**Background**

Rehabilitation clinics teach people with stroke or spinal cord injury to stand and walk again. Two or three therapists now hold the patient and place the legs by hand. We want a battery-powered walking exoskeleton, worn over clothes, that moves the patient's legs while one therapist supervises. The patient keeps balance with crutches or a walker.

**Goals**

- Walk at 2 km/h for one hour on one charge.
- Help the wearer stand up from a chair while they push on a walking aid.
- Hips move from 15° behind the trunk to 115° ahead; knees from straight to 115°.
- The therapist can set how firmly each ankle resists a forward lean, and the angle at which the foot rests.
- The next patient is fitted in the clinic, with nothing sent back to a workshop.
- A loss of power must not let a standing wearer's knees fold.

**Constraints**

- Wearer: up to 100 kg; hip to knee joint 400 to 480 mm; knee to ankle joint 400 to 510 mm; hips 370 to 440 mm wide.
- Footwear: the wearer's own flat shoes, up to 300 mm long and 100 mm wide.
- Mass: 27 kg with batteries.
- Width: no more than 750 mm at the widest setting, for ward doors.
- Supply: 48 V nominal, never over 60 V. Batteries are changed without tools.
- An overhead tether catches wearer and machine at two points on the back, 1,250 N upward on each.
- A therapist steers from behind, with up to 200 N forward on a handhold.
- Indoor use. Surfaces are wiped with disinfectant, and body pads come off for washing.
- Volume: 100 a year. This is a premium product: function and safety come before cost, but tooling must suit the volume.

## Design

**What one leg has to carry**

In mid-step, one foot carries everything. I allow 131 kg for wearer and machine, so 131 × 9.81 = 1,285 N. The shoe has to sit beside the ankle joint, so this force acts inboard of the leg. With the leg leaning in 3°, the offset from the hip's side hinge is 71 mm (foot to ankle) + 23 mm (knee step) + 54 mm (lean) = 148 mm. That makes 190 Nm sideways, and this moment sizes the leg more than walking does.

To swing the leg forward by 30°, the hip lifts 24 kg of limb and hardware centred 0.44 m down: 24 × 9.81 × 0.44 × 0.5 = 52 Nm. A knee that bends 60° and straightens again in 0.8 s averages 150°/s.

Standing up is harder. With 480 mm thighs level and the trunk upright, each knee needs about 230 Nm. A drive for that would weigh far too much, so I size for about half. The wearer supplies the rest by leaning forward and pushing on the walker.

**Motors along the leg, not across it**

A motor and reducer on the joint's axis is the obvious layout. At the knee, motor, brake and encoder are 116 mm long, and a reducer adds about 40. At the widest setting, with the legs 3° out, that reaches 2 × (269 − 24 + 156) = 802 mm, which is over the door limit. So each motor lies lengthwise and turns a ball screw. The nut's carriage pulls a crank by two links, inside a housing 48 mm thick. The width is then about 650 mm, over the cables beside the knees.

All four drives share motor, screw, rail, bearings and carriage. Crank, links, rotor shaft, side plates and covers differ; the hips add a guard and the knees a brake.

- Force: 2.6 Nm peak on a 4 mm lead at 90 % gives 2π × 2.6 / 0.004 × 0.9 = 3.7 kN.
- Torque: cranks of 37 mm (hip) and 50 mm (knee) give 115 Nm peak and about 42 Nm continuous over most of the travel.
- Speed: 3,200 rpm × 4 mm = 213 mm/s. Over the knee's longest lever, 51 mm, that is 239°/s.

The lever changes with angle. At 20° of hip extension it is only 18 mm, so the peak falls to 65 Nm. Holding the leg there takes 35 Nm, which is fine for a moment but above the continuous 22 Nm.

The links pull on trunnions on the screw's own axis, so the rail carries none of the screw's thrust, only the side force. That force is worst at 135° of hip flexion, where the links stand 63° off the screw: at 115 Nm the rail would carry 2.4 kN × tan 63° = 4.7 kN. From 115° on, the controller therefore lowers the peak evenly, to 80 Nm at 135°, and the rail carries no more than at 115°: 2.92 kN × tan 49.6° = 3.4 kN.

**Joints that resist twisting sideways**

Each crank turns on two needle bearings, pushed out to the side plates so that their centres stand 23 mm apart. From the sideways moment alone, the hip pair takes 190 / 0.023 = 8.3 kN each, less what the thrust washers share; the drive's pull comes on top. A selected shim sets the end play at 0.05 to 0.1 mm.

Under the hip, a hinge sets the leg from 3° in to 3° out. A clamp screw alone would hold the standing load by friction. Instead a thrust screw bears on a hardened pad 28.5 mm below the hinge: 190 / 0.0285 = 6.7 kN, on a screw rated at 20 kN. The crank's 7075 tongue, 15.9 × 27 mm, has only the hinge bore at its most loaded section, on the neutral axis of sideways bending. That bending gives about 104 MPa. Full hip torque would add up to 115,000 / 714 = 161 MPa at the corners, so this section needs a fatigue test.

**Fitting the next patient**

Exchangeable leg bars in 10 mm steps would mean 9 thigh and 12 shank lengths per side. Sliding rods need no store. They are 18 mm tubes with 4 mm walls, keyed against twist and clamped by a slit sleeve. The thigh rod sees 185 Nm sideways over 513 mm³, or 361 MPa. Aluminium would fatigue at that, so the rods are 42CrMo4. At full length 57 mm of thigh rod and 51 mm of shank rod stay in their sleeves.

Each hip slides on two 18 mm rods in the pelvis, moved by an M10 screw from outside.

**Ankles without motors**

Two more drives would add several kilograms at the feet, where they cost most swing torque. Two opposed die springs of 80.8 N/mm, 30 mm from the ankle axis, give 2.5 Nm/°. They are preloaded by 6 mm and 10° uses 5.3 mm, so neither goes slack. A polyurethane spring slides to four heights and raises forward stiffness to between 4.2 and 9.8 Nm/°. A knob lowers the resting toes from 5° up to level. That also tips the ankle lever about 5° away from the polyurethane spring, which then acts only later in the lean.

**Making a hundred a year**

Moulds and castings do not pay at this volume.

- Cranks, leg fittings and side plates are milled from 7075, pelvis and hip blocks from 6061.
- Motor housings, rotor shafts and joint pins are turned.
- Carriages, links and their pins are 42CrMo4, hardened, then ground at trunnions and pins.
- Back frame, case and handles are laser-cut and bent 5052, so their bends are straight lines.
- Motor caps, battery cases and cable guides are printed in PA12 powder, which allows deep boxes and snap seats.
- Pads, treads and webbing are cut flat.

Motors, ball screws, rails, bearings, brakes, encoders, springs and buckles are bought.

**Power, stopping and cables**

Two 48 V, 3 Ah packs hold 288 Wh and lift off latched rails. Above 57 V, two 6.8 ohm resistors on the pelvis burn off returned energy: 57² / 3.4 = 955 W. The stop button or a watchdog cuts the drives, and spring-applied brakes then lock the knees. Each brake holds 2 Nm at the motor, or about 120 Nm at a straight knee.

One servo board per motor sits in the backpack, which keeps the motor electronics off the legs. The price is long cables. Every cable that crosses an axis has a free loop between two fixed points, and the foot's lead is a coil inside the shank rod.

**Assembly and service**

1. Build each drive on its bearing block and rail, then close it between its side plates.
2. Slide the hips with their rods into the pelvis, then fit its cover and the backpack.
3. Add thighs, knees and feet. The ankle springs go in at free length and the knob winds them up.
4. With case, pelvis cover and knee pods open, snap in the cables with their plugs on. Close up, then fit cuffs, batteries, controller and harness.

Back and hip pads are held by hook-and-loop tape; thigh and shin cuffs unscrew. Vest and shoulder straps come off with their webbing clamps; some of those screws also hold handles and lifting rings, and must be locked again. The sole is bonded and is changed together with its sensors.

**Check against the brief**

- Hip and knee travel: met, −20 to 135° and 0 to 130°.
- Leg lengths: met, 388 to 492 mm and 380 to 534 mm. By usual proportions, 388 mm suits people from about 1.58 m; shorter wearers must be measured first.
- Hip width: met, 358 to 454 mm between pads.
- Shoes: met. There is 301 mm ahead of the heel stop, and 111 mm beside the ankle. The fabric flaps over the instep stand 100 mm apart at the sole; with them, a 100 mm shoe takes 100 + 2 × 5 = 110 of the 111 mm. At 90 mm apart, they would have to spread for it.
- Fitting in the clinic: lengths and widths met, by hand, hex keys and two spanners. Stance is open: the foot plate is bevelled for a leg 3° in, so at 3° out it stands 6° off the floor. It needs exchangeable wedges under the ankle.
- Ankle settings: rest angle met, 5°. Firmness met with the toes up, at four levels. With the toes lowered to level, the levels differ only after about 5° of lean; whether that is enough is to be tested.
- Overall width: met, about 650 mm.
- Voltage: to be tested. The resistors cut in at 57 V and are sized for what two joints return at once, not four. The controller must keep all four together below 955 W, a limit that isn't in the model yet. At full torque that allows 955 / (4 × 115) = 2.08 rad/s, or 119°/s, so 90° of sitting down takes at least 0.8 s. At full torque it has nothing left to slow a wearer who drops faster, and staying below 955 W then costs torque. The wearer must therefore bear the other half on the walking aid, with the tether on.
- Battery change: met, no tools.
- Mass: missed. The estimate is 30.9 kg; milled aluminium foot plates and housings are part of the reason. I know no cheap way to take off 3.9 kg: does the buyer accept the weight, or want carbon-fibre parts studied, at a higher price?
- 100 kg wearer: to be tested. Tongue and rods have static margin, hip torque included: 104 + 161 = 265 MPa of about 500 in the tongue, and √(185² + 115²) / 0.513 = 425 MPa of about 750 in the rods, quenched and tempered. The rods' fatigue at keyway and clamp has still to be worked out; fatigue of the tongue, the hip bearings and the rail are the points to watch.
- Standing up: to be tested. A passive 100 kg wearer is not lifted.
- 2 km/h for an hour: to be tested. The drives exceed the knee's mean speed, but its peaks lie higher; the packs allow a mean of 288 W.
- Power loss: the knees lock. On one foot, bent 20° with the hip above the ankle, a knee carries 1,285 × 0.086 = 110 Nm, and its brake holds 2π × 2 / 0.004 × 0.048 = 151 Nm. But the hips have no brakes, so therapist or tether must steady the trunk. To be tested. With their windings open, the hip motors would let the trunk drop freely. Normally closed relays on their servo boards therefore short them whenever the drives are cut, so that the trunk folds slowly; how slowly has to be worked out.
- Tether: to be tested. The excess mass raises a 2 g catch to 1,285 N per ring.
- Handhold: as a 330 mm beam, 200 N gives 16.5 Nm over 180 mm³, or 92 MPa. To be tested with its screws.
- Indoor use and cleaning: pads come off; disinfectant resistance is to be tested.
- Volume: the processes need little tooling. Cost: not costed.

The cable loops also need a flex test: at 135° of hip flexion the thick cables bend to about three diameters. Moving cables usually need 7.5 or more, so a wider loop or a more flexible cable has to come first.

The model that follows has no carbon-fibre parts and no stance wedges. The buyer's answer on weight, the wedges, the controller's power limit, the cable change, the rods' fatigue calculation, the speed of the trunk's fold and every test named above come before its release. The trunk's fold and the voltage in sitting down are tested with a 100 kg dummy first. While it sits down, a hoist must carry about half of it, since the drives give only 115 of the 230 Nm at each knee.

design.py (build123d, millimetres) builds the pieces and their assembly, and ends with product, the parts list, where each made piece names the folder of its shop programs. Its other words: bodies: what moves as one, the first standing still; joins: how the copies of a body hold; joints: a tree, each at 0 in the pose drawn; stops: copies that meet at the end of a range; loops: pins that close a linkage; couples: gears, screws, belts and cables; springs: their two ends; cables: drawn only; order: each copy with the way it comes from, and how far; show: about six seconds of the product at work; bends: pressed aside as the other moves; carries: the load of its use; yearly: how many are made in a year; spec: the ratings, loads, sizes and flows of such a product; drives: what moves each axis; tools: tool points with their payload; balances: it walks, flies, swims or balances. Part 1 of 5:

FILE: design.py
"""EksoNR gait-training exoskeleton: torso with two batteries, four ball-screw drives, telescoping legs, sprung ankles.

Leg pieces are drawn from the side: x to the rear, y up, z to the wearer's left, with the origin on their joint.
Torso pieces are drawn about the middle of the hip axis: x to the rear, y to the wearer's right, z up.
"""
import math
from collections import defaultdict, namedtuple
from contextlib import contextmanager

from build123d import *


LEAN = 3                                  # torso, forward
HIP_BACK = {"left": 12, "right": 3}
KNEE_BEND = {"left": 20, "right": 5}
ANKLE_BEND = {"left": 0, "right": 6}
SHANK = {"left": 470, "right": 480}       # knee to ankle, as set
THIGH = 443                               # hip to knee, as set
HIP_Y = 226                               # middle plane of each hip, as set
STANCE = 3                                # the legs lean in by so much at the narrowest setting
ANKLE_REST = 5                            # the springs hold the toes up by so much
SIDES = {"left": 1, "right": -1}          # which way z points outboard

# Ranges
HIP_RANGE, KNEE_RANGE, ANKLE_SWING = (-20, 135), (0, 130), 10
STANCE_SWING, WIDTH_RANGE = 6, (-5, 43)  # the stance is set from 3 degrees in to 3 out, and opens to 6 when released
THIGH_RANGE, SHANK_LIMITS = (-55, 49), (380, 534)

PITCH = {3: 0.5, 4: 0.7, 5: 0.8, 6: 1, 8: 1.25, 10: 1.5, 20: 1}
CLEAR = {3: 3.4, 4: 4.5, 5: 5.5, 6: 6.6, 8: 9}
SINK = 2.24                               # ISO 10642 head across, in diameters
LEAD_IN = 0.5
PLAY = 0.05                               # running fits, off the shaft
TIGHT, SNUG = 0.03, 0.008                 # press fits of bushes, the joint pins and their needle bearings (P7, in light alloy); of ball bearings and m6 pins
PLATE_EDGE, FITTING_EDGE, STOP_EDGE, SLEEVE_EDGE, SHANK_EDGE, LEVER_EDGE, RING_EDGE = 1, 0.8, 1.5, 3, 2, 1.5, 1  # chamfers

# Drives: the screw's distance from the joint, the top of its bearing block, crank, link, the crank's angle at full extension, the end stop's top
Drive = namedtuple("Drive", "screw top crank link start low")
HIP = Drive(70, 156, 37, 97, 51, -176.4)
KNEE = Drive(79, 207, 50, 143, 62, -175.9)
HIP_TILT = 16                             # the hip motor leans back from the torso
GAP, PLATE, COVER = 19, 5, 2              # half the room between the side plates; their thickness; the woven cover's
FACE = GAP + PLATE
NOSE_R, HUB_R, HALF = 18, 19, 13.5        # plate and crank round the joint; half the width of the cranks
BALL_D, BALL_LEAD, BALL_END = 12, 4, -180  # ball screw 1204
NUT_D, NUT_L, NUT_NOSE, NOSE_L = 25.5, 24, 20, 10  # nose M20 x 1
BLOCK_X, BLOCK_H, BLOCK_BORE = (-30, 29), 20, 21  # bearing block
THRUST = (10, 26, 8)                      # angular contact bearing 7000
BLOCK_MID = -9
BUFFER_D, BUFFER_BORE, BUFFER_T, BOSS_H = 24, 14, 2, 17.3  # the stops at both ends of the stroke: rubber on a boss under the bearing block, and on the end stop
END_STOP_H, END_STOP_SCREWS = 10, (-6.5, 6.5)
BLOCK_SCREWS = [(-24, BLOCK_MID), (23, BLOCK_MID)]
BED_T, BED_L, BED_TONGUE, BED_SHOULDER = 6, 167, 1.5, (1.5, 3)  # the bed sits in a groove of each side plate, the rail against its shoulder
BED_X = BLOCK_X[1]
BED_SCREWS = [(BED_X + BED_T / 2, BLOCK_MID - 49 * k) for k in range(4)]
EDGE = BED_X + BED_T + 2                  # the side plates' edge, from the screw
RAIL_W, RAIL_H, RAIL_L, RAIL_TOP = 12, 8, 150, -21  # MGN12 rail
RAIL_HOLES = [RAIL_TOP - 12.5 - 25 * k for k in range(6)]
GUIDE_H, GUIDE_L, GUIDE_HOLES = 13, 45.4, [(y, z) for y in (-10, 10) for z in (-10, 10)]  # MGN12H block
GUIDE_X = BED_X - GUIDE_H
FOOT_T, FOOT_HALF, LUG, CARRIAGE_HALF, TRUNNION_D = 3, 15, 5.5, 13.7, 7.97  # carriage: its foot, half its lug, half its width, the trunnions on the screw's axis
PIN_D, BUSH_D, LINK_T, LINK_GAP, EYE_R, BUSHED_EYE_R = 8, 10, 3, 0.25, 7.5, 8.5
LINK_PIN_D, CLIP_D, CLIP_GROOVE = PIN_D - 0.03, 6, 0.8  # groove for a DIN 6799 clip
PIVOT, RACE_D = (15, 28, 13), 20          # needle bearing NA4902
PIVOT_HALF, PIVOT_BOSS = 18, 34           # the cranks reach out to the side plates, so that their bearings stand far apart
THRUST_RING = (18.2, 32, 1.5)
PIVOT_NECK, PIVOT_HEAD, PIVOT_HEAD_H, SENSOR_D, SENSOR_SEAT = 18, 26, 3, 25.9, 26
PIVOT_SHIM = (18, 25, 0.5)                # DIN 988, chosen from 0.1 to 1 at assembly to leave the hub 0.05 to 0.1 of end play
SENSOR_HOLE, HIP_LEAD, KNEE_LEAD = 4.5, 220, 70  # the angle sensor's lead and plug pass the hub, at that angle

# Motor, measured up from the bearing block
CAN_D, CAN_H, CAN_FLOOR, CAN_BOLT, FOOT_NIP = 60, 68, 7, 14, 0.4
STATOR_D, STATOR_Z, ROTOR_D, ROTOR_BORE, ROTOR_Z = 55, (16, 60), 30, 14, (21, 55)
WINDOW_Z, WINDOW_D = 11.5, 8
END_Z, CAN_SCREW_Z, CAN_SCREWS = (61, 70), (3.5, 64.5), (30, 150, 270)
TAIL, TAIL_CLEAR, TAIL_FLAT = (8, 16, 5), 13, 3.6  # bearing 688; the flat that drives brake and encoder
STUB_D, STUB_Z, STUB_FLAT = 8, (7, 24), 3.5
STUB_KEY, STUB_KEY_Z, STUB_KEY_SEAT = 2, (12, 22), 2.8  # DIN 6885 A 2 x 2 x 10
ENCODER_D, ENCODER_H, ENCODER_R = 36, 10, 14
BRAKE_D, BRAKE_H, BRAKE_R, BRAKE_SINK = 52, 36, 22, 6

# Ribbed caps, measured from the bearing block
CAP_R, CAP_TAPER, CAP_WALL, CAP_V, VENT, VENT_PITCH = 35, 0.3, 2.4, -46, 3, 9
CAP_SIDE = FACE + 0.1 + CAP_WALL
HIP_CAP_TOP, KNEE_CAP_TOP = 88, 148
CAP_SEAM, CROWN_VENT = (106, 1, 32.4), (78, 60, 100)  # round the knee cap's dome: height, width, radius of its floor; in the hip cap's crown: height, from, to
DOME_VENTS = [(y, 58, 92) for y in (112, 121)]  # above the knee cap's seam
CAP_SCREWS = [(-26, -32), (24, -32)]

# Hip guard, between the side plates
GUARD_T, GUARD_PLAY, GUARD_WALL_X = 2, 0.25, 52
GUARD_PEGS, GUARD_PEG = [(26.5, 41.5), (42, 108), (94.5, -27.5)], (4, 2.5)

# Thigh
HINGE_Y, LOCK_Y, HINGE_D = -55, -80, 10
LOCK_REACH = (HINGE_Y - LOCK_Y) * math.sin(math.radians(STANCE_SWING)) - (CLEAR[8] - 8) / 2
TONGUE, FORK = (-7, 9), (-17, 19)
HINGE_SCREW_X = (TONGUE[1] + FORK[1]) / 2  # in the fork's rear cheek
ROD_X, ROD_D, ROD_WALL, ROD_SEAT = 9, 18, 4, 36
SOCKET_Y = -140
KEY_D, KEY_W, KEY_DEPTH, KEY_END = 4, 4.1, 2.2, 8
SCALE_W, SCALE_DEPTH, TICK_W, TICK_L, TICK_DEPTH = 12, 0.8, 1.5, 4, 0.3
THIGH_TICKS, SHANK_TICKS = range(74, 184, 10), range(46, 206, 10)
KNEE_X, KNEE_IN = -9, 23                  # the knee lies ahead of the hip, and inboard of the rod
SLEEVE_X, SLEEVE_W, SLEEVE_Y, THIGH_KEY_Y = ROD_X - KNEE_X, 28, (68, 212), 163
SPINE_X, SPINE_Y = (-48.5, -37), (80, 186)
SPINE_SCREWS = [(43, 88 + 30 * k) for k in range(4)]
THIGH_CLAMP, SLIT, SAW_D = (41, 197), 1.5, 100
POD_X, POD_Y, POD_H, POD_WALL = (-50, -2), (66, 210), 22, 2.4
POD_SCREWS = [(-26, 94), (-22, 200)]
POD_SOCKETS, POD_WAY, GUIDE_SPOT = (-36, -17), (-23, 168), (-60, 198)
POD_WAY_SIZE, POD_PLUGS_X, POD_PLUGS_Y = (13, 32), (-34, -18, -10), 124  # the knee's plugs pass the web; the sockets for its motor, its angle sensor and the foot
MOTOR_SOCKET, MOTOR_PLUG_L = (22, 16, 9), 12
SENSOR_SOCKET, SENSOR_PLUG, SENSOR_PLUG_IN = (12, 7), (4, 12), 4  # these plugs pass every hole that their leads run through
SOCKET_LEVEL, SOCKET_FLANGE, SOCKET_THREAD, PLUG_D, PLUG_L = 10, 3, 8, 18, 40  # M12 connectors, IEC 61076-2
SOCKET_SHANK, SOCKET_FLAT = 13, 5.3       # a flat keeps each from turning in the pod's wall
CABLE_D, CABLE_MOUTH = 10, 8              # the leg cables snap into their guides
CLIP_SCREW, CLIP_X = (-12, -90), -40
CABLE_GRIP, SEAT_X, JAW_T, JAW_FLARE = 0.6, 6, 3.5, 1.5  # clip and clamp hold their cables in seats that are so much too narrow, so far from their middle
CLAMP_AT, CLAMP_TURN, JAW_L, LOWER_SEATS = (32, -63), 50, 10, -12  # the cable clamp's jaws, on a post inboard of the hip and turned toward the duct
CLAMP_POST, CLAMP_BOLT, CLAMP_FOOT, CLAMP_LIP = 13, 50, (10, 16, 4), (3, 0.2)  # its foot reaches so far to each side and down; its lip's height and play
TIE_D, TIE_T, TIE_W, TIE_EYE, TIE_SEAT = 12.7, 2.5, 2.5, (2, 2.5), (13, 1)  # the mount and tie at the fixed end of each sensor lead's loop, and the recess that places it
HIP_TIE, KNEE_TIE = (91, 8), (-22, 95)    # on the hip guard's front, and inboard on the sleeve's web
STOP_SCREWS, STOP_SPOT, STOP_TAIL, STOP_T, STOP_ROOM = [(-12, -68), (14, -68)], (1, -83.5), (1, -100), 12, 3.8
STOP_WINDOW = 5, (-68, -72)
STANCE_PAD, STANCE_PEG = (12, 2), (6, 5)  # hardened, on the tongue
THRUST_SCREW_L, THRUST_SCREW_PITCH, THRUST_TIP_D = 16, 1, 6  # M10 x 1
CUFF_SCREWS = [(29, -112), (29, -158)]
FITTING_POCKET = [(31, -123), (31, -147)], 8, 3  # between them: its ends, width and depth
SKIN_T, PADDING_T = 3, 5                  # cuffs, vest and shoulder straps: coated cloth, with padding sewn to it
PADDED_T = SKIN_T + PADDING_T
CUFF_R, CUFF_BACK, CUFF_X, CUFF_Y = 73, 24, (15, 50), (-226, -166, -124)
CUFF_BOLT_X, CUFF_BOLT_PITCH = 42, 26
BRACKET_T, STRAP_T, EYELET_T = 6, 2, 1

# Shank
SHANK_X, SHANK_END, SHANK_KEY_Y, SHANK_BORE_TOP = 6, -275, -232, -50
SHANK_CLAMP = (25, -259)
SHANK_WAY = (20, 14), (10, -47)           # the foot's lead, from the knee into the rod's bore
FOOT_LEAD_D, SHANK_WAY_D, GRIP_L, GRIP_IN = 1.8, 5, 8, (6, 8)  # a slit sleeve grips it so far inside that way, and inside the ankle lever's
COIL_TURNS, COIL_WIRE, COIL_TOP, ROD_MOUTH = 16, 470, -62, 13  # between them it is coiled; the rod slides over the coil with a flared mouth
SHIN_Y, SHIN_SCREWS = -126, [(23, -118), (23, -134)]
SHIN_X, SHIN_R, SHIN_W, SHIN_BANDS = -12, 56, 56, (-84, -168)
SHIN_IN, SHIN_PAD_W, ARM_T, ARM_W = 90, 116, 8, 40

# Ankle, square to the shank at rest
ANKLE_HALF, CHEEK_T, ANKLE_PIN_D, ANKLE_PIN_END, LEVER_TOP, LEVER_W = 13, 3, 10, 8, 97, 9
LEVER_WAY, FRAME_WAY_W, FRAME_WAY_DEPTH = (24, 30, 6), 4, 2.5  # the foot's lead leaves the lever so high, at that slant, by a hole so wide
ANKLE_PLUG = (35, -9)                     # where it plugs into the foot, on the inboard cheek
FRAME_WAY = [(52, -10), (64.3, -19), (64.3, -45), (39, -73)]
TAIL_W, TAIL_END = 6, -59                 # the lever's tail, which meets the frame at both stops
BUFFER_Y, BUFFER_POCKET, ANKLE_BUFFER = -51, (17, 10, 4), (14, 8, 5)  # the buffers take the last degree, and are then wholly in their pockets
SPRING_Y, SPRING_D, SPRING_BORE, SPRING_L, SPRING_FREE = -30, 24.2, 12.6, 38, 44  # ISO 10243 die spring 25 x 44, fitted and free
SEAT_T, SPIGOT_D, POST_X, SLIDER_T, STIFF_Y, STIFF_STEP = 3, 12, (-49, -38), 4, 40, 7
STIFF_PAD, SLIDER_SPIGOT = (8.5, 20, 25), 6  # ISO 10069-1 elastomer spring, which touches the lever at rest: with it the four levels give 4.2, 5.6, 7.5 and 9.8 Nm a degree
NOTCH_D, NOTCH_DEPTH, NOTCH_NOSE = 7.5, 1.3, 1.1  # a notch for each level
POST_DOWEL, POST_DOWEL_D = (-45, 0), 6    # ties the post to both cheeks
ANKLE_SCREWS = [(-47, -10), (-38, -53), (-24, -53), (41, -53), (55.5, 8), (45, 34)]
ANKLE_BOLTS = (-40, -24, 34)              # up through the foot plate
ANKLE_H, ANKLE_OUT = 68, 127              # the joint over the frame's foot, and from the sole's inner edge
SOLE_T, SOLE_SKIN, TREAD_T, SENSOR_T = 8, 2.5, 5, 2
KNOB_TRAVEL, KNOB_SEAT, KNOB_L = (-5, 0), 69, 30  # turned in, it lowers the toes' rest by 5 degrees
TOE, HEEL = -220, 88
SOLE_W, FOOT_MID = 144, 56                # across the foot plate from its inner edge
BINDING_T, BINDING_R, BINDING_TAB, BINDING_X, RATCHET_X = 5, 45, 24, (-86, 4), -92  # the flaps stand 100 apart at the sole
BINDING_GRIP, RATCHET_T, RATCHET_W, RATCHET, KEEPER = 4, 3, 25, (40, 14), (30, 7)
RATCHET_BASE, RATCHET_SCREW, RATCHET_OVER = 3, 16, 2  # under the strap; ratchet and keeper are screwed on so far below each flap's shoulder, and reach so far above it
LADDER_W, TOOTH, TOOTH_PITCH, PAWL_AT = 18, (2.6, 1.2), 3, 24  # the strap's teeth; the pawl's nose below the shoulder
HEEL_T, HEEL_W, HEEL_H = 4, 60, 38
FOOT_SENSORS, FOOT_SENSOR_D, SENSOR_WAY, LEAD_BUSH = (-150, 36), 40, (112, 46), (8, 10, 7)

# Pelvis
PELVIS_X, PELVIS_Z, PELVIS_Y, PELVIS_WALL = (150, 190), (38, 126), 196, 4
RIBS, RIB_GAP, BOSS_TOP = [(40, 56), (109, 126), (181, PELVIS_Y)], (64, 100), 171  # the inner ribs are only bosses for screws
RESISTOR_SCREWS, RESISTOR_Z = [(-19.85, -10.7), (19.85, 10.7)], (65, 99)  # the braking resistors, on the pelvis as their heat sink
WIDTH_X, WIDTH_RODS, WIDTH_SCREW_Z = 165, (58, 106), 82
WIDTH_SCREW_D, WIDTH_KEY, WIDTH_END_PLAY = 10, 6, 0.15
WIDTH_ROD_D, WIDTH_ROD_END, WIDTH_ROD_L, WIDTH_CAP_T = 18, 16, 138, 4
HIP_BLOCK = [(185, 45, 6), (186, 85, 30), (177, 124, 8)]
WIDTH_CAP_SCREWS = [(WIDTH_X + x, WIDTH_SCREW_Z + z) for x in (-11, 11) for z in (-13, 13)]
FRAME_SCREWS = [(y, z) for y in (-48, 48) for z in (52, 112)]
DUCT_SCREWS = [(way * y, z) for way in (-1, 1) for y, z in ((117.5, WIDTH_SCREW_Z), (48, 106))]
DUCT_X, DUCT_Z, DUCT_Y, DUCT_WALL = 214, 4, 188, 2

# Backpack
FRAME_T, FRAME_Y, FRAME_Z, FLANGE_X, FLANGE_Z = 3, 109, (26, 566), 192, (128, 516)
FRAME_X = PELVIS_X[0] - FRAME_T
STAY_X, STAY_SIZE, STAY_WALL, STAY_FOOT = 177, (26, 23, 24), 6, 8  # ties each flange to the pelvis
STAY_BOLT_Y, STAY_SCREWS = 11.5, [(-7, 16), (7, 16)]
CASE_Y, CASE_X, CASE_Z, CASE_T, CASE_R, END_H = 66, 242, (132, 522), 1.2, 20, 16
END_SCREWS_Y, END_SIDE_X, SUPPLY_WAY, GROMMET_D, LEAD_MOUTH = (-50, 50), 196, (208, 162), 14, 7  # the packs' leads pass behind the frame's flanges
Lane = namedtuple("Lane", "d gland curl seat")  # a cable: its place in the gland, how near the middle its loop in the duct curls, its seat in the hip's clamp
LANES = {"hip": Lane(8, (195.5, 22), 4.5, (-SEAT_X, LOWER_SEATS)), "hip sensors": Lane(4, (203.5, 22), 3, (SEAT_X, LOWER_SEATS)),
         "knee": Lane(CABLE_D, (195.5, 32), 14, (-SEAT_X, 0)), "knee sensors": Lane(CABLE_D, (205.5, 32), 14, (SEAT_X, 0))}
GLAND_T, GLAND_SLIT, CURL_R = 2, 200.5, 36
STANDOFF, BOARD_T = 10, 1.6
BOARD_W, SERVO_H, MAIN_H, BOARD_EDGE = 124, 58, 100, 4.5
SERVO_PLUGS = {"supply": (-47, 0), "motor": (50, 0), "sensors": (-21, 25), "bus": (-52, -12.5)}
MOTOR_PLUG_PEGS = [(52.3, y) for y in (-10.9, 10.9)]
MAIN_PLUGS = {"left": (-42, -22), "right": (42, -22), "controller": (-30, 38), "switch": (30, 38), "bus": (-50, 4), "resistor": (54, 3)}
BUS_PLUGS = [(16 * k - 24, -40) for k in range(4)]
SERVO_Z, MAIN_Z = [183 + 62 * k for k in range(4)], 452
DIODES_Y, THERMAL_PAD = (-15, -27), (40, 28, 7.5)  # the packs' diodes on the main board, and the soft pad that is pressed between them and the frame
HANDLE_Y, HANDLE_W, HANDLE_T, HANDLE_TOP = 86, 30, 6, 524
GRIP_Z, GRIP_OUT, GRIP_RUN, GRIP_T = (372, 492), 27, 34, 6  # each handle steps outward, so that a hand closes round it clear of case and battery
FLANGE_STEP = (176, 330, 360)             # the flanges end behind the batteries there
PACK_X, PACK_Y, PACK_Z, PACK_WALL = (118, 176), (111, 168), (243, 513), 2.5
PACK_RAIL_X, PACK_RAIL_Z, PACK_RAIL_SCREWS = 164, (224, 484), (250, 355, 460)
LATCH_BARB, LATCH_GAP, LATCH_T, LATCH_W, LATCH_FLARE = 2, 0.5, 2, 10, 8
CATCH_L, RAIL_TAPER, MOUTH_FLARE, MOUTH_L = 6, 14, 3, 18
PACK_LID_SCREWS = [(127, 115), (146, 115)]
REMOTE_X, REMOTE_Y, REMOTE_Z, REMOTE_WALL = (251, 278), 50, (358, 516), 2.5
REMOTE_SCREWS = [(y, z) for y in (-43, 43) for z in (365, 509)]
CRADLE_SCREWS, STOP_Z, SCREEN_Z = (385, 440), 486, (384, 460)
PACK_L, SCREEN_T, POWER_Z = 235, 7, 190
CORD_Y, CORD_Z, COIL_D, CORD_D = -32, (322, 498), 15, 4

# Harness: wipe-clean coated cloth and webbing; the padding is spacer cloth
PAD_T, BOLSTER_T, FLAP_T, BELT_W, BAR = 20, 10, 8, 46, 3  # BAR: of rings and buckles
PAD_X, PAD_Y, CLOTH_T = FRAME_X - PAD_T, 103, 1
VEST_X, VEST_Y, VEST_R, VEST_Z, VEST_END = PAD_X - BOLSTER_T, 104, 36, 64, 12
BELT_Z = (92, 208)
WEBBING_W, LOW_GIRTH_Z, CLINCH_D, SEAM = 25, 84, 6.4, 0.1  # the webbing that is clamped to the frame; SEAM: between two plies that are sewn together
CLAMP_W, CLAMP_T, CLAMP_PITCH, CLAMP_GAP, CLAMP_EDGE = 10, 6, 36, 1.7, 1  # each clamp squeezes its webbing by 15 %
SADDLE_Y, SADDLE_W, SADDLE_T, SADDLE_Z = HANDLE_Y - CLAMP_PITCH, 20, 9, (524, 565)  # holds a lifting ring on the frame
RING_Z, RING_WIRE, RING_HALF, RING_HIGH = 556, 5, 15, 25
PLY = STRAP_T + SEAM
PAD_GAP = STRAP_T + PLY + 0.5
SEAT_Z, SEAT_Y, SEAT_R = (-72, 58), 92, 54
HIP_PAD_T, HIP_PAD_RIM = 13, 4
BELT_RING, BELT_TIE_Y, BELT_TIE, STRAP_TAB = 68, -48, (BELT_Z[1] - BELT_Z[0] + 40, 30), (44, 25)
BELT_LOOP_Y, BELLY_Z, BELLY_REACH = (83, 103), (64, 238), 216
BELLY_BAND, BELLY_BAND_AT, BELT_PATCH, PIPING_W = (204, 12), (-12, 158), (36, 36), 4
SHOULDER_TOP, SHOULDER_END, CHEST_AT, CHEST_BUCKLE_Y = (66, 555), (104, 165.2), (-14, 279), -40
LADDER_BUCKLE, CHEST_BUCKLE = (30, 33, 6, 4), (60, 33, 10, 42)

X, Y, Z = Vector(1, 0, 0), Vector(0, 1, 0), Vector(0, 0, 1)
CUT = Mode.SUBTRACT
Hub = namedtuple("Hub", "x y r")
Hole = namedtuple("Hole", "kind at way d depth blind sink counterbore core pitch")
holes = []  # the hole table: each hole as it is drawn


# ---------------------------------------------------------------- sketches and features

def polar(r, angle):
    return r * math.cos(math.radians(angle)), r * math.sin(math.radians(angle))


def swung(point, angle):
    """The point turned about the origin; a corner radius after x and y is kept."""
    c, s = polar(1, angle)
    return (point[0] * c - point[1] * s, point[0] * s + point[1] * c, *point[2:])


def outline(*points):
    """A face through corners (x, y) or (x, y, radius), counter-clockwise; its edge wraps round each Hub like a belt."""
    hubs = [(Vector(p[0], p[1]), p.r if isinstance(p, Hub) else 0) for p in points]
    runs, turns = [], []
    for (a, ra), (b, rb) in zip(hubs, hubs[1:] + hubs[:1]):
        way = (b - a).normalized().rotate(Axis.Z, math.degrees(math.asin((ra - rb) / (b - a).length)))
        runs.append((a + way.cross(Z) * ra, b + way.cross(Z) * rb, way))
    for k, p in enumerate(points):
        (_, come, way), (leave, _, onward) = runs[k - 1], runs[k]
        if len(p) == 3 and not isinstance(p, Hub):
            back = p[2] * math.tan(math.radians(way.get_angle(onward)) / 2)
            come, leave = come - way * back, leave + onward * back
        turns.append((come, way, leave))
    edges = []
    for (come, way, leave), (following, _, _) in zip(turns, turns[1:] + turns[:1]):
        if (leave - come).length > 1e-6:
            edges.append(Edge.make_tangent_arc(come, way, leave))
        if (following - leave).length > 1e-6:
            edges.append(Edge.make_line(leave, following))
    return Face(Wire(edges))


def oblong(xs, ys, r=0):
    (x0, x1), (y0, y1) = sorted(xs), sorted(ys)
    return outline((x0, y0, r), (x1, y0, r), (x1, y1, r), (x0, y1, r))


def disc(d, at=(0, 0)):
    return Pos(*at) * Face(Wire.make_circle(d / 2))


def slot(a, b, width):
    return outline(Hub(*a, width / 2), Hub(*b, width / 2))


def strip(width, *corners):
    """A face along an open line through corners (x, y), those between its ends with their radius."""
    with BuildLine(mode=Mode.PRIVATE) as line:
        FilletPolyline(*[c[:2] for c in corners], radius=[c[2] for c in corners[1:-1]])
    return Face(line.wire().offset_2d(width / 2))


def slab(face, start, end, mode=Mode.ADD, plane=Plane.XY):
    """Extrudes a face that is drawn on the plane from one height over it to another."""
    extrude(plane.location * Pos(0, 0, start) * face, end - start, dir=plane.z_dir, mode=mode)


def turned(*points, mode=Mode.ADD):
    """Revolves a section of (radius, z) corners about z."""
    revolve(Plane.XZ.location * outline(*points), Axis.Z, mode=mode)


def ring(bore, d, z0, z1, mode=Mode.ADD):
    turned((bore / 2, z0), (d / 2, z0), (d / 2, z1), (bore / 2, z1), mode=mode)


def drill(spots, way, d, depth, blind=False, sink=0, counterbore=None, core=None, kind="drill", pitch=0):
    """Holes from each spot: sink is a 90 degree mouth, counterbore (d, depth), core the (d, depth) of a tap drill that goes deeper."""
    mouth = [(counterbore[0] / 2, 0), (counterbore[0] / 2, counterbore[1]), (d / 2, counterbore[1])] if counterbore else [(sink / 2, 0), (d / 2, (sink - d) / 2)] if sink else [(d / 2, 0)]
    last, end = core or (d, depth)
    floor = [(last / 2, depth), (last / 2, end)] if core else []
    section = outline((0, 0), *mouth, (d / 2, depth), *floor, (0, end + 0.3 * last * blind))
    tool = Solid.revolve(Plane.XZ.location * section, 360, Axis.Z)
    add([Plane(spot, z_dir=way).location * tool for spot in spots], mode=CUT)
    holes.extend(Hole(kind, Vector(spot), way, d, depth, blind, sink, counterbore, core, pitch) for spot in spots)


def tap(spots, way, d, depth, blind=True, pitch=None):
    pitch = pitch or PITCH[d]
    drill(spots, way, d, depth, blind, core=(d - pitch, depth + 2 * pitch) if blind else None, kind="tap", pitch=pitch)


def countersink(spots, way, d, depth):
    drill(spots, way, CLEAR[d], depth, sink=SINK * d)


def ream(spots, way, d, depth, blind=False, run_out=0):
    drill(spots, way, d, depth, blind, sink=d + 2 * LEAD_IN, core=(d - 0.3, depth + run_out) if run_out else None, kind="ream")


def at_z(points, z):
    return [(p[0], p[1], z) for p in points]


def rims(part, *heights):
    """The outer edges of the flat faces at those heights."""
    return [e for f in part.faces().filter_by(Plane.XY) if any(abs(f.center().Z - z) < 1e-4 for z in heights) for e in f.outer_wire().edges()]


def handed(hand, about=Plane.XY):
    if hand < 0:
        mirror(about=about, mode=Mode.REPLACE)
        across = lambda v: v - about.z_dir * 2 * v.dot(about.z_dir)
        holes[:] = [hole._replace(at=across(hole.at), way=across(hole.way)) for hole in holes]


class Fold:
    """Sheet or cloth that is bent along its flat's x: steps of (straight, inner radius, angle[, skew of the straight]), then a last straight."""

    def __init__(self, t, steps, last, brake=False):
        self.t, self.steps, self.last, self.brake, self.bends, self.places, head = t, steps, last, brake, [], [Location()], Location()
        for straight, r, angle, *skew in steps:
            line, width = head * Rot(0, 0, sum(skew)) * Pos(straight, 0), math.radians(abs(angle)) * (r + self.k(r) * t)
            self.bends.append((line, width, r, angle))
            self.places.append(self.places[-1] * line * self.turn(r, angle) * Pos(-width, 0) * line.inverse())
            head = line * Pos(width, 0)
        self.length = head.position.X + last

    def k(self, r):
        return 0.5 if not self.brake or r > 3 * self.t else 0.43 if r > self.t else 0.38

    def turn(self, r, angle, share=1):
        centre = self.t + r if angle > 0 else -r
        return Pos(0, 0, centre) * Rot(0, -angle * share, 0) * Pos(0, 0, -centre)

    def start(self, k):
        return self.bends[k][0].position.X

    def end(self, k):
        return self.start(k) + self.bends[k][1]

    def spot(self, k, x, y=0, top=False):
        """A place on the underside or top of the k-th straight, in the flat's coordinates."""
        return self.places[k] * Pos(x, y, self.t * top)

    def layer(self, t):
        """A second layer that lies on the top face."""
        return Fold(t, [(straight, r - t if angle > 0 else r + self.t, angle, *skew) for straight, r, angle, *skew in self.steps], self.last)

    def onto(self, layer, corner):
        """Where a corner of this flat lies in the flat of that layer."""
        moved = Vector(corner[:2])
        for (line, width, _, _), (_, other, _, _) in zip(self.bends, layer.bends):
            share = min(max((line.inverse() * Pos(corner[:2])).position.X / width, 0), 1)
            moved += Plane(line).x_dir * share * (other - width)
            if share < 1:
                break
        return moved.X, moved.Y, corner[2]

    def rests(self, flat):
        """The whole flat, and what lies beyond each bend."""
        out = [flat]
        for line, width, _, _ in self.bends:
            out.append(out[-1].intersect(line * oblong((width, 3000), (-3000, 3000))).faces()[0])
        return out

    def solids(self, flat):
        out, rests = [], self.rests(flat)
        for (line, width, r, angle), place, rest in zip(self.bends, self.places, rests):
            out += [place * Solid.extrude(f, Z * self.t) for f in rest.cut(line * oblong((0, 3000), (-3000, 3000))).faces()]
            count, local = min(max(round(width / 3), 6), 40), line.inverse() * rest
            cuts = [local.intersect(Edge.make_line((x, -3000), (x, 3000))) for x in [min(max(width * i / count, 1e-3), width - 1e-3) for i in range(count + 1)]]
            spans = [(min(ys), max(ys)) for ys in [[v.Y for v in c.vertices()] for c in cuts]]
            across = [Plane.YZ.location * oblong(s, (0, self.t)) for s in spans]
            if all(math.dist(s, spans[0]) < 1e-4 for s in spans):
                bend = Solid.revolve(across[0], abs(angle), Axis((0, 0, self.t + r), -Y) if angle > 0 else Axis((0, 0, -r), Y))
            else:
                bend = Solid.make_loft([self.turn(r, angle, i / count) * f.outer_wire() for i, f in enumerate(across)])
            out.append(place * line * bend)
        return out + [self.places[-1] * Solid.extrude(rests[-1], Z * self.t)]


def pierced(face, d, spots):
    return face.cut(*[disc(d, s) for s in spots]).faces()[0]


def flipped(face, hand):
    return face if hand > 0 else Rot(180, 0, 0) * face


def folded(fold, flat):
    with BuildPart() as p:
        for solid in fold.solids(flat):
            add(solid)
    return p.part


def cushion(flat, t, edge):
    with BuildPart() as p:
        slab(flat, 0, t)
        fillet(rims(p, t), edge)
    return p.part


def make_cover(form):
    """Cloth that is stretched over a cushion; form gives the cushion, so much smaller all round."""
    outer, inner = form(0), form(CLOTH_T)
    with BuildPart() as p:
        add(outer)
        add(inner, mode=CUT)
    return p.part


def cut_out(flat, t):
    with BuildPart() as p:
        slab(flat, 0, t)
    return p.part


# ---------------------------------------------------------------- standard parts

def hexagon(across):
    return outline(*[polar(across / math.sqrt(3), 60 * k) for k in range(6)])


def make_screw(standard, d, length):
    """ISO 4762 cap, ISO 7380 button, ISO 10642 countersunk, or a pan-head tapping screw."""
    r, key = d / 2, {3: 2, 4: 2.5, 5: 3, 6: 4, 8: 6}.get(d, 1.6)
    cap, button, sunk = {3: 2.75, 4: 3.5, 5: 4.25, 6: 5, 8: 6.5}.get(d), 0.95 * d, SINK * r
    head = {"ISO4762": lambda: [(r, 0), (cap, 0), (cap, 0.9 * d), (0.9 * cap, d), (0, d)],
            "ISO7380": lambda: [(r, 0), (button, 0), (button, 0.08 * d), (0.8 * button, 0.33 * d), (0.42 * d, 0.55 * d), (0, 0.55 * d)],
            "ISO10642": lambda: [(r, r - sunk), (sunk, 0), (0, 0)],
            "TAPPING": lambda: [(r, 0), (button, 0), (button, 0.45 * d), (0.62 * d, 0.83 * d), (0, 0.83 * d)]}[standard]()
    with BuildPart() as p:
        turned((0, -length), (0.78 * r, -length), (r, 0.12 * d - length), *head)
        slab(hexagon(key), head[-1][1] - 0.35 * d, head[-1][1], CUT)
    return p.part


def make_set_screw(d, length, dog=0):
    with BuildPart() as p:
        ring(0, d, dog - length, 0)
        if dog:
            ring(0, KEY_D, -length, dog - length)
        slab(hexagon(d / 2), -d / 2, 0, CUT)
    return p.part


def make_thrust_screw():
    """Its tip is a ball with a flat, which swivels to lie on the work."""
    with BuildPart() as p:
        turned((0, 0), (THRUST_TIP_D / 2, 0), (3.5, 1), (4.5, 1), (5, 1.5), (5, THRUST_SCREW_L), (0, THRUST_SCREW_L))
        slab(hexagon(5), THRUST_SCREW_L - 4, THRUST_SCREW_L, CUT)
    return p.part


def make_ring(bore, d, length, start=0):
    """A bush, spacer, pin, spring or the like."""
    with BuildPart() as p:
        ring(bore, d, start, start + length)
    return p.part


def make_inner_ring(bore, d, width):
    return make_ring(bore, bore + 0.32 * (d - bore), width)


def make_outer_ring(bore, d, width):
    return make_ring(bore + 0.36 * (d - bore), d, width)


def make_grommet(wall):
    with BuildPart() as p:
        r = GROMMET_D / 2
        turned((4, -2), (r + 2, -2, 1), (r + 2, 0), (r, 0), (r, wall), (r + 1, wall), (r - 1, wall + 2), (4, wall + 2))
    return p.part


def make_nut(across, d, height):
    with BuildPart() as p:
        slab(hexagon(across), 0, height)
        ring(0, d, 0, height, CUT)
    return p.part


def make_clinch_nut():
    with BuildPart() as p:
        ring(5, 8.7, 0, 2)
        ring(5, CLINCH_D + TIGHT, -0.9, 0)
    return p.part


def make_eyelet(d, grip):
    """A flanged bush through cloth, so that its screw clamps metal on metal."""
    with BuildPart() as p:
        ring(d + 0.2, d + 2, -grip, 0)
        ring(d + 0.2, d + 8, 0, EYELET_T)
    return p.part


def make_clip():
    with BuildPart() as p:
        ring(6, 12, 0, 0.7)
        slab(outline((0, 0), (7, -5), (7, 5)), 0, 0.7, CUT)
    return p.part


def make_hexagon_bolt(length):
    with BuildPart() as p:
        ring(0, 8, -length, 0)
        slab(hexagon(13), 0, 5.3)
    return p.part


# ---------------------------------------------------------------- the drive that all four joints share

def stroke(drive, angle):
    """The crank pin, and the height of the trunnions, with the crank so far from upright."""
    y, x = polar(drive.crank, angle)
    return (x, y), y + math.sqrt(drive.link ** 2 - (drive.screw - x) ** 2)


def on_plate(drive, points):
    return [(drive.screw + x, drive.top + y) for x, y in points]


def end_stop_screws(drive):
    return on_plate(drive, [(x, drive.low - END_STOP_H / 2) for x in END_STOP_SCREWS])


CAN_BOLTS = [(x, y) for x in (-CAN_BOLT, CAN_BOLT) for y in (-CAN_BOLT, CAN_BOLT)]
BRAKE_SCREWS, ENCODER_SCREWS = [(-BRAKE_R, 0), (BRAKE_R, 0)], [(0, -ENCODER_R), (0, ENCODER_R)]
THRUST_Z = 2 - BLOCK_H
LINK_OUT = HALF + LINK_GAP + LINK_T
CLIP_Z = -LINK_OUT - 0.05


def make_bearing_block():
    """Its boss stops the carriage at full extension."""
    with BuildPart() as p:
        slab(oblong(BLOCK_X, (-GAP, GAP), 1), -BLOCK_H, 0)
        slab(disc(BUFFER_D), -BLOCK_H - BOSS_H, -BLOCK_H)
        drill([(0, 0, 0)], -Z, THRUST[1] - SNUG, -THRUST_Z, sink=THRUST[1] + 2 * LEAD_IN)
        drill([(0, 0, 0)], -Z, 18, 1 - THRUST_Z, blind=True)
        drill([(0, 0, 0)], -Z, BUFFER_BORE, BLOCK_H + BOSS_H)
        tap(at_z(CAN_BOLTS, 0), -Z, 4, 9)
        tap([(BED_X, 0, BLOCK_MID)], -X, 5, 8)
        for way in (-1, 1):
            tap([(x, way * GAP, z) for x, z in BLOCK_SCREWS], Y * -way, 5, 9)
    return p.part


def make_end_stop():
    """Stops the ball nut at full flexion, before it or the guide block runs off."""
    with BuildPart() as p:
        slab(oblong((-BUFFER_D / 2, BUFFER_D / 2), (-GAP, GAP), 1), -END_STOP_H, 0)
        drill([(0, 0, 0)], -Z, BUFFER_BORE, END_STOP_H)
        for way in (-1, 1):
            tap([(x, way * GAP, -END_STOP_H / 2) for x in END_STOP_SCREWS], Y * -way, 4, 8.5)
    return p.part


def stop_buffer_flat():
    return pierced(disc(BUFFER_D), BUFFER_BORE, [(0, 0)])


def make_stop_buffer():
    return cut_out(stop_buffer_flat(), BUFFER_T)


def make_rail_bed():
    half, (high, wide) = GAP + BED_TONGUE, BED_SHOULDER
    with BuildPart() as p:
        slab(oblong((BED_X, BED_X + BED_T), (-BED_L, -0.5)), -half, half)
        slab(oblong((BED_X - high, BED_X), (-BED_L, RAIL_TOP)), RAIL_W / 2, RAIL_W / 2 + wide)
        tap([(BED_X, y, 0) for y in RAIL_HOLES], X, 3, BED_T, blind=False)
        countersink([(BED_X + BED_T, BLOCK_MID, 0)], -X, 5, BED_T)
        for way in (-1, 1):
            tap(at_z(BED_SCREWS, way * half), Z * -way, 3, 8)
    return p.part


def rail_section(play=0):
    w, top, groove = RAIL_W / 2 + play, BED_X - RAIL_H - play, BED_X - RAIL_H + 2.2
    side = [(BED_X, w), (groove + 1 + play, w), (groove, w - 1 - play / 2), (groove - 1 - play, w), (top, w)]
    return outline(*side, *[(x, -z) for x, z in side[::-1]])


def make_rail():
    with BuildPart() as p:
        slab(rail_section(), -RAIL_TOP, RAIL_L - RAIL_TOP, plane=Plane.XZ)
        drill([(BED_X - RAIL_H, y, 0) for y in RAIL_HOLES], X, 3.5, RAIL_H, counterbore=(6, 4.5))
    return p.part


def make_guide_block():
    with BuildPart() as p:
        slab(oblong((GUIDE_X, BED_X - 3), (-HALF, HALF)), -GUIDE_L / 2, GUIDE_L / 2, plane=Plane.XZ)
        slab(rail_section(PLAY), -GUIDE_L / 2, GUIDE_L / 2, CUT, Plane.XZ)
        drill([(GUIDE_X, y, z) for y, z in GUIDE_HOLES], X, 3, 3.5)
    return p.part


def clip_end(d):
    """The section of a pin's lower end, with the groove for its clip."""
    r, groove, end = d / 2, CLIP_Z - CLIP_GROOVE, -GAP + 0.2
    return [(0, end), (r - 0.3, end), (r, end + 0.3), (r, groove), (CLIP_D / 2, groove), (CLIP_D / 2, CLIP_Z), (r, CLIP_Z)]


def make_carriage(trunnion=TRUNNION_D):
    """The links pull on the screw's own axis, so the guide bears their side force and none of the screw's thrust."""
    foot, end = GUIDE_X - FOOT_T, -NUT_NOSE / 2 - 4
    with BuildPart() as p:
        slab(oblong((foot, GUIDE_X), (-FOOT_HALF, FOOT_HALF)), -CARRIAGE_HALF, CARRIAGE_HALF)
        slab(outline((foot, LUG), (end, LUG, 3), (end, -LUG, 3), (foot, -LUG)), -CARRIAGE_HALF, CARRIAGE_HALF)
        turned(*clip_end(trunnion), *[(r, -z) for r, z in clip_end(trunnion)[::-1]])
        tap([(0, -LUG, 0)], Y, NUT_NOSE, 2 * LUG, blind=False)
        countersink([(foot, y, z) for y, z in GUIDE_HOLES], X, 3, FOOT_T)
    return p.part


def make_screw_spacer():
    with BuildPart() as p:
        ring(0, 14, 0, 3)
        drill([(0, 0, 3)], -Z, THRUST[0] + 0.1, 3)
    return p.part


def make_ball_screw():
    with BuildPart() as p:
        ring(0, BALL_D, BALL_END, THRUST_Z)
        ring(0, THRUST[0] + SNUG, THRUST_Z, -2)
        ring(0, THRUST[0], -2, STUB_Z[0])
        ring(0, STUB_D, *STUB_Z)
        slab(oblong((-STUB_D, -STUB_FLAT), (-STUB_D, STUB_D)), STUB_Z[0] + 1, STUB_Z[1], CUT)
        slab(stub_key_face(), STUB_KEY_SEAT, STUB_D, CUT, Plane.YZ)
    return p.part


def stub_key_face():
    return slot((0, STUB_KEY_Z[0] + STUB_KEY / 2), (0, STUB_KEY_Z[1] - STUB_KEY / 2), STUB_KEY)


def make_stub_key():
    with BuildPart() as p:
        slab(stub_key_face(), STUB_KEY_SEAT, STUB_KEY_SEAT + STUB_KEY, plane=Plane.YZ)
    return p.part


def make_ball_nut():
    with BuildPart() as p:
        ring(BALL_D + 0.2, NUT_D, -LUG - NUT_L, -LUG)
        ring(BALL_D + 0.2, NUT_NOSE - 0.1, -LUG, NOSE_L - LUG)  # M20 x 1, 6g
    return p.part


def link_flat(drive):
    waist = 5  # on the side that passes the crank's boss
    return outline(Hub(0, 0, EYE_R), Hub(drive.link, 0, BUSHED_EYE_R), (drive.link - 20, waist, 30), (20, waist, 30))

def make_link(drive):
    with BuildPart() as p:
        slab(link_flat(drive), 0, LINK_T)
        ream([(0, 0, LINK_T)], -Z, PIN_D, LINK_T)
        ream([(drive.link, 0, LINK_T)], -Z, BUSH_D, LINK_T)
    return p.part


def make_link_pin():
    with BuildPart() as p:
        turned(*clip_end(LINK_PIN_D), (LINK_PIN_D / 2, LINK_OUT, LEAD_IN), (5.5, LINK_OUT), (5.5, LINK_OUT + 1.5), (0, LINK_OUT + 1.5))
    return p.part


def pivot_head(way, neck, shim=0):
    top, under = FACE + PIVOT_HEAD_H, FACE + shim
    return [(r, way * z) for r, z in [(neck / 2, PIVOT_HALF), (neck / 2, under), (PIVOT_HEAD / 2, under), (PIVOT_HEAD / 2, top - 1.5), (PIVOT_HEAD / 2 - 3, top)]]


def make_joint_pin():
    r, end = PIVOT[0] / 2 - 0.005, FACE - 1.5
    with BuildPart() as p:
        turned((0, -FACE - PIVOT_HEAD_H), *pivot_head(-1, PIVOT_NECK + TIGHT)[::-1], (r, -PIVOT_HALF), (r, end - 1.5), (r - 1, end), (0, end))
        tap([(0, 0, end)], -Z, 6, 13)
        drill([(0, 0, -FACE - PIVOT_HEAD_H)], Z, 5, 4, blind=True)
    return p.part


def make_joint_cap():
    r, top, floor = PIVOT[0] / 2 + 0.01, FACE + PIVOT_HEAD_H, FACE - 1
    with BuildPart() as p:
        turned((r, PIVOT_HALF), *pivot_head(1, PIVOT_NECK - 0.02, PIVOT_SHIM[2]), (0, top), (0, floor), (r, floor))
        countersink([(0, 0, top)], -Z, 6, top - floor)
    return p.part


HUB_HALF = PIVOT_HALF - PLAY
SPACER_HALF = HUB_HALF - PIVOT[2]


def make_sensor_sleeve():
    """Holds the angle sensor, and gives both needle bearings their shoulder."""
    with BuildPart() as p:
        ring(SENSOR_SEAT, PIVOT[1] - PLAY, -SPACER_HALF, SPACER_HALF)
        drill([(PIVOT[1] / 2, 0, 0)], -X, SENSOR_HOLE, 2)
    return p.part


def joint_hub(pin):
    """A boss on each face, one bore through them for both needle bearings and the sensor's sleeve, and the bush of the crank pin."""
    slab(disc(PIVOT_BOSS), -HUB_HALF, HUB_HALF)
    drill([(0, 0, HUB_HALF)], -Z, PIVOT[1] - TIGHT, 2 * HUB_HALF + 0.5, sink=PIVOT[1] + 2 * LEAD_IN)
    drill([(0, 0, -HUB_HALF)], Z, PIVOT[1] - TIGHT, 1, sink=PIVOT[1] + 2 * LEAD_IN, kind="mouth")
    ream([(*pin, HALF)], -Z, BUSH_D, 2 * HALF)


def can_screw_holes(z):
    for angle in CAN_SCREWS:
        tap([(*polar(STATOR_D / 2, angle), z)], Vector(polar(-1, angle)), 3, 6.5)


def make_motor_foot():
    """Its pilot clamps the screw's bearings, while its flange stays clear of the block; the can comes off it by three screws from outside."""
    r, pilot = STATOR_D / 2, THRUST[1] / 2 - 0.02
    with BuildPart() as p:
        turned((BLOCK_BORE / 2, -2), (pilot - 0.3, -2), (pilot, -1.7), (pilot, FOOT_NIP), (r, FOOT_NIP), (r, CAN_FLOOR - LEAD_IN), (r - LEAD_IN, CAN_FLOOR), (BLOCK_BORE / 2, CAN_FLOOR))
        drill(at_z(CAN_BOLTS, FOOT_NIP), Z, CLEAR[4], CAN_FLOOR - FOOT_NIP)
        can_screw_holes(CAN_SCREW_Z[0])
    return p.part


def make_motor_can():
    r, seat, low, rib = CAN_D / 2, STATOR_D / 2 + 0.02, FOOT_NIP + 0.1, 25
    with BuildPart() as p:
        turned((seat + LEAD_IN, low), (r, low), (r, CAN_H), (seat + LEAD_IN, CAN_H), (seat, CAN_H - LEAD_IN), (seat, STATOR_Z[0]), (rib, STATOR_Z[0]), (rib, CAN_FLOOR), (seat, CAN_FLOOR), (seat, low + LEAD_IN))
        drill([(-r, 0, WINDOW_Z)], X, WINDOW_D, 12)
        for angle in CAN_SCREWS:
            drill([(*polar(r, angle), z) for z in CAN_SCREW_Z], Vector(polar(-1, angle)), CLEAR[3], 4)
    return p.part


def make_motor_end():
    r, seat, (low, top) = STATOR_D / 2, (TAIL[1] - SNUG) / 2, END_Z
    with BuildPart() as p:
        turned((seat + LEAD_IN, low), (r - LEAD_IN, low), (r, low + LEAD_IN), (r, CAN_H), (CAN_D / 2, CAN_H), (CAN_D / 2, top), (TAIL_CLEAR / 2, top), (TAIL_CLEAR / 2, low + TAIL[2]), (seat, low + TAIL[2]), (seat, low + LEAD_IN))
        tap(at_z(ENCODER_SCREWS + BRAKE_SCREWS, top), -Z, 3, top - low, blind=False)
        can_screw_holes(CAN_SCREW_Z[1])
    return p.part


KEYWAY_TO = STUB_KEY_SEAT + STUB_KEY + 0.2


def make_rotor_shaft(brake):
    low, top, seat, r = STUB_Z[0] + 0.5, END_Z[1] + ENCODER_H - 1 + brake * BRAKE_H, ROTOR_BORE / 2 - 0.02, (TAIL[0] + SNUG) / 2
    with BuildPart() as p:
        turned((0, low), (9, low), (9, ROTOR_Z[0]), (seat, ROTOR_Z[0]), (seat, ROTOR_Z[1]), (seat - LEAD_IN, ROTOR_Z[1] + LEAD_IN), (5.2, ROTOR_Z[1] + LEAD_IN), (5.2, END_Z[0]), (r, END_Z[0]), (r, top - LEAD_IN), (r - LEAD_IN, top), (0, top))
        slab(oblong((-TAIL[0], -TAIL_FLAT), (-r, r)), END_Z[1], top, CUT)
        ream([(0, 0, low)], Z, STUB_D, STUB_Z[1] - low + 1, blind=True, run_out=1)
        slab(oblong((0, KEYWAY_TO), (-STUB_KEY / 2, STUB_KEY / 2)), low, STUB_Z[1] - 1, CUT)
        tap([(-9, 0, WINDOW_Z)], X, 4, 7, blind=False)
    return p.part


def make_hub(d, start, length):
    """Driven by the shaft's flat, and bonded with retaining compound."""
    with BuildPart() as p:
        ring(TAIL[0] + PLAY, d, start, start + length)
        slab(oblong((-TAIL[0] / 2 - 1, -TAIL_FLAT - PLAY / 2), (-2, 2)), start, start + length)
    return p.part


def make_encoder():
    with BuildPart() as p:
        ring(14.4, ENCODER_D, 0, ENCODER_H)
        slab(oblong((-22, -12), (-7, 7), 1), 2, ENCODER_H)
        drill(at_z(ENCODER_SCREWS, 0), Z, 3.2, ENCODER_H)
    return p.part


def make_brake():
    with BuildPart() as p:
        ring(16.4, BRAKE_D, 0, BRAKE_H)
        drill(at_z(BRAKE_SCREWS, BRAKE_H), -Z, CLEAR[3], BRAKE_H, counterbore=(6, BRAKE_SINK))
        drill(at_z(ENCODER_SCREWS, BRAKE_H), -Z, 3, 8)
    return p.part


# ---------------------------------------------------------------- hip and knee housings

def on_hip(points):
    """From the torso's side view into the tilted hip drive's."""
    return [swung(p, HIP_TILT) for p in points]


HIP_RODS, HIP_WIDTH_SCREW = on_hip([(WIDTH_X, z) for z in WIDTH_RODS]), on_hip([(WIDTH_X, WIDTH_SCREW_Z)])
HIP_COVER_SCREWS = [(38, 38), (46, -30), (112, 84), (84, -24)]
KNEE_COVER_SCREWS = [(101, 150), (56, 154), (98, 50), (44, 52)]
PIVOT_SCREW = (19.5, -4)


def hip_plate_face():
    rear, top = HIP.screw + EDGE, HIP.top - 0.5
    return outline(Hub(0, 0, NOSE_R), (14, -37, 10), (52, -39, 60), (rear, -35, 24), (rear, 72, 6), *on_hip(HIP_BLOCK), (rear, top, 8), (36, top, 4), (36, 95, 60), (31, 50, 15))


def knee_plate_face():
    front, top, rear = KNEE.screw + EDGE, KNEE.top - 0.5, -SPINE_X[1] - 1
    return outline(Hub(0, 0, NOSE_R), (92, 18, 20), (front, 38, 8), (front, top, 2), (46, top, 4), (rear, 188, 10), (rear, 74, 15), (3, 34, 25))


def bed_groove(drive):
    return on_plate(drive, [(BED_X + BED_T / 2, y) for y in (0, -BED_L)])


def side_plate(part, drive, face, pocket, cover_screws):
    slab(face, GAP, FACE)
    chamfer(rims(part, FACE), PLATE_EDGE)
    slab(pocket, GAP, GAP + 2.5, CUT)
    slab(slot(*bed_groove(drive), BED_T + PLAY), GAP, GAP + BED_TONGUE, CUT)
    slab(disc(THRUST_RING[1] + 0.1), GAP, PIVOT_HALF + THRUST_RING[2], CUT)
    ream([(0, 0, FACE)], -Z, PIVOT_NECK, PLATE)
    countersink(at_z(end_stop_screws(drive), FACE), -Z, 4, PLATE)
    countersink(at_z(on_plate(drive, BLOCK_SCREWS), FACE), -Z, 5, PLATE)
    countersink(at_z(on_plate(drive, BED_SCREWS), FACE), -Z, 3, PLATE)
    tap(at_z(on_plate(drive, CAP_SCREWS) + cover_screws, FACE), -Z, 3, PLATE, blind=False)


def make_hip_plate(hand):
    with BuildPart() as p:
        side_plate(p, HIP, hip_plate_face(), outline((26, -20, 7), (93, -15, 7), (93, 116, 7), (47, 116, 7), (47, 30, 12), (26, 18, 7)), HIP_COVER_SCREWS)
        ream(at_z(HIP_RODS, FACE), -Z, WIDTH_ROD_END, PLATE)
        drill(at_z(HIP_WIDTH_SCREW, FACE), -Z, 18.5, PLATE)
        tap(at_z(on_hip(WIDTH_CAP_SCREWS), FACE), -Z, 3, PLATE, blind=False)
        drill(at_z(GUARD_PEGS, GAP), Z, *GUARD_PEG, blind=True)
        handed(hand)
    return p.part


GUARD_FRONT = HIP.screw + BLOCK_X[0] + 1.5  # behind the motor's plug


def make_hip_guard():
    """Closes the drive from the crank's hub up to the bearing block, and from below; its narrow wall stands between the links and keeps the crank's room apart from nut and screw."""
    half, under_block, bed = GAP - GUARD_PLAY, HIP.top - BLOCK_H - 1.3, (HIP.screw + BED_X + BED_T / 2, HIP.top - BED_L - 1.3)
    front = strip(GUARD_T, (4, 24.5), (32, 48.5, 15), (GUARD_FRONT, 76, 30), (GUARD_FRONT, under_block))
    wall = strip(GUARD_T, (38, 66), (GUARD_WALL_X, 52, 10), (GUARD_WALL_X, -20))
    floor = strip(GUARD_T, (GUARD_WALL_X, -14), (GUARD_WALL_X, -36.5, 8), (bed[0], -34, 20), bed)
    with BuildPart() as p:
        slab(front, -half, half)
        slab(wall, 0.5 - HALF, HALF - 0.5)
        slab(floor, -half, half)
        for x, y in GUARD_PEGS:
            slab(disc(GUARD_PEG[0] + 1.5, (x, y)), -half, half)
            slab(disc(GUARD_PEG[0] - GUARD_PLAY, (x, y)), -half - GUARD_PEG[1], half + GUARD_PEG[1])
        ties, face = [(HIP_TIE[0], way * HIP_TIE[1]) for way in (-1, 1)], GUARD_FRONT - GUARD_T / 2  # a seat for the lead's tie on either leg
        slab(slot(*ties, TIE_SEAT[0] + 3), face - TIE_SEAT[1], GUARD_FRONT, plane=Plane.YZ)
        for spot in ties:
            slab(disc(TIE_SEAT[0], spot), face - TIE_SEAT[1], face, CUT, Plane.YZ)
    return p.part


def make_knee_plate(hand):
    with BuildPart() as p:
        side_plate(p, KNEE, knee_plate_face(), outline((53, 27, 7), (88, 38, 7), (102, 72, 12), (102, 143, 7), (53, 143, 7)), KNEE_COVER_SCREWS)
        countersink(at_z(SPINE_SCREWS, FACE), -Z, 4, PLATE)
        tap([(*PIVOT_SCREW, FACE)], -Z, 3, PLATE, blind=False)
        handed(hand)
    return p.part


HIP_SKIRT = [(36, 96), (72, 98), (116, 114)]    # where the ribbed cap meets the woven cover
KNEE_SKIRT = [(47, 166), (80, 160), (116, 158)]


def hip_cover_flat():
    (a, b, c), rear = [(x, y - 0.5) for x, y in HIP_SKIRT], HIP.screw + EDGE - 1
    face = outline((24, -4, 25), (42, -22, 12), (40, -37, 2), (rear, -34, 23), (rear, 72, 6), (124, 80, 2), (c[0] - 1, c[1] - 0.5, 2), (*b, 80), (a[0] + 1, a[1], 2), (33, 50, 20), (16, 20, 18))
    return pierced(face, CLEAR[3], HIP_COVER_SCREWS)


def knee_cover_flat():
    (a, b, c), front = [(x, y - 1) for x, y in KNEE_SKIRT], KNEE.screw + EDGE - 1
    face = outline((36, 36, 6), (88, 26, 20), (front, 41, 8), (front, c[1], 2), (*b, 80), (*a, 2), (37, a[1], 2))
    return pierced(face, CLEAR[3], KNEE_COVER_SCREWS)


def make_hip_cover():
    return cut_out(hip_cover_flat(), COVER)


def make_knee_cover():
    return cut_out(knee_cover_flat(), COVER)


def ribbed_cap(part, drive, plate, crown, collar, box, room, vents):
    """Half of a motor cap: a barrel that runs out in a V on the flat collar, a box over the plugs, two rows of vents."""

    def barrel(wall, mode):
        section = outline((0, CAP_V), (CAP_SIDE - wall - 0.3, CAP_V), (CAP_R - wall, 0, 90), *[(max(r - wall, 0), y - wall, max(edge - wall, 0)) for r, y, edge in crown])
        revolve(section, Axis.Y, mode=mode)

    slab(collar, -CAP_SIDE, CAP_SIDE)
    chamfer(rims(part, CAP_SIDE), 1.2)
    with BuildPart(mode=Mode.PRIVATE) as plugs:
        slab(box, -21, 21)
        chamfer(rims(plugs, 21), 1.8)
    add(plugs.part)
    barrel(0, Mode.ADD)
    barrel(CAP_WALL, CUT)
    slab(Face((Pos(-drive.screw, -drive.top) * plate).outer_wire().offset_2d(0.2)), -FACE - 0.1, FACE + 0.1, CUT)
    slab(oblong((BLOCK_X[0] - 0.2, BLOCK_X[1] + 0.2), (-BLOCK_H, 0.2)), -GAP - 0.2, GAP + 0.2, CUT)
    slab(room, -14, 14, CUT)
    split(bisect_by=Plane.XY.offset(0.05))
    for y in vents:
        for start, end in ((26, 83), (97, 154)):
            fan = outline(polar(20, start), polar(50, start), polar(50, end), polar(20, end))
            slab(fan if y > 6 else fan.intersect(oblong((-50, 50), (CAP_SIDE + 1, 60))).faces()[0], -y - VENT / 2, -y + VENT / 2, CUT, Plane.XZ)
    drill(at_z(CAP_SCREWS, CAP_SIDE), -Z, CLEAR[3], CAP_WALL + 1)


def short_vent(y, start, end):
    slab(outline(polar(20, start), polar(50, start), polar(50, end), polar(20, end)), -y - VENT / 2, -y + VENT / 2, CUT, Plane.XZ)


def under_cap(drive, points):
    return [(x - drive.screw, y - drive.top) for x, y in points]


def make_hip_cap(hand):
    a, b, c = under_cap(HIP, HIP_SKIRT)
    collar = outline((a[0] - 2.6, a[1], 2), (*b, 80), (*c, 2), (33, 3, 4), (a[0] - 2.6, 3, 4))
    box = outline((-44, -58, 3), (-30, -58, 3), (-30, 16, 3), (-44, 13, 4))
    with BuildPart() as p:
        ribbed_cap(p, HIP, hip_plate_face(), [(CAP_R - CAP_TAPER, HIP_CAP_TOP, 12), (0, HIP_CAP_TOP, 0)], collar, box, oblong((-40, -28), (-52, 11), 1), range(58, -24, -VENT_PITCH))
        slab(oblong((-46, -42.5), (-38, 6)), -7, 7, CUT)
        slab(oblong((-46, -30), (-62, -46)), -10, 10, CUT)
        short_vent(*CROWN_VENT)
        handed(hand)
    return p.part
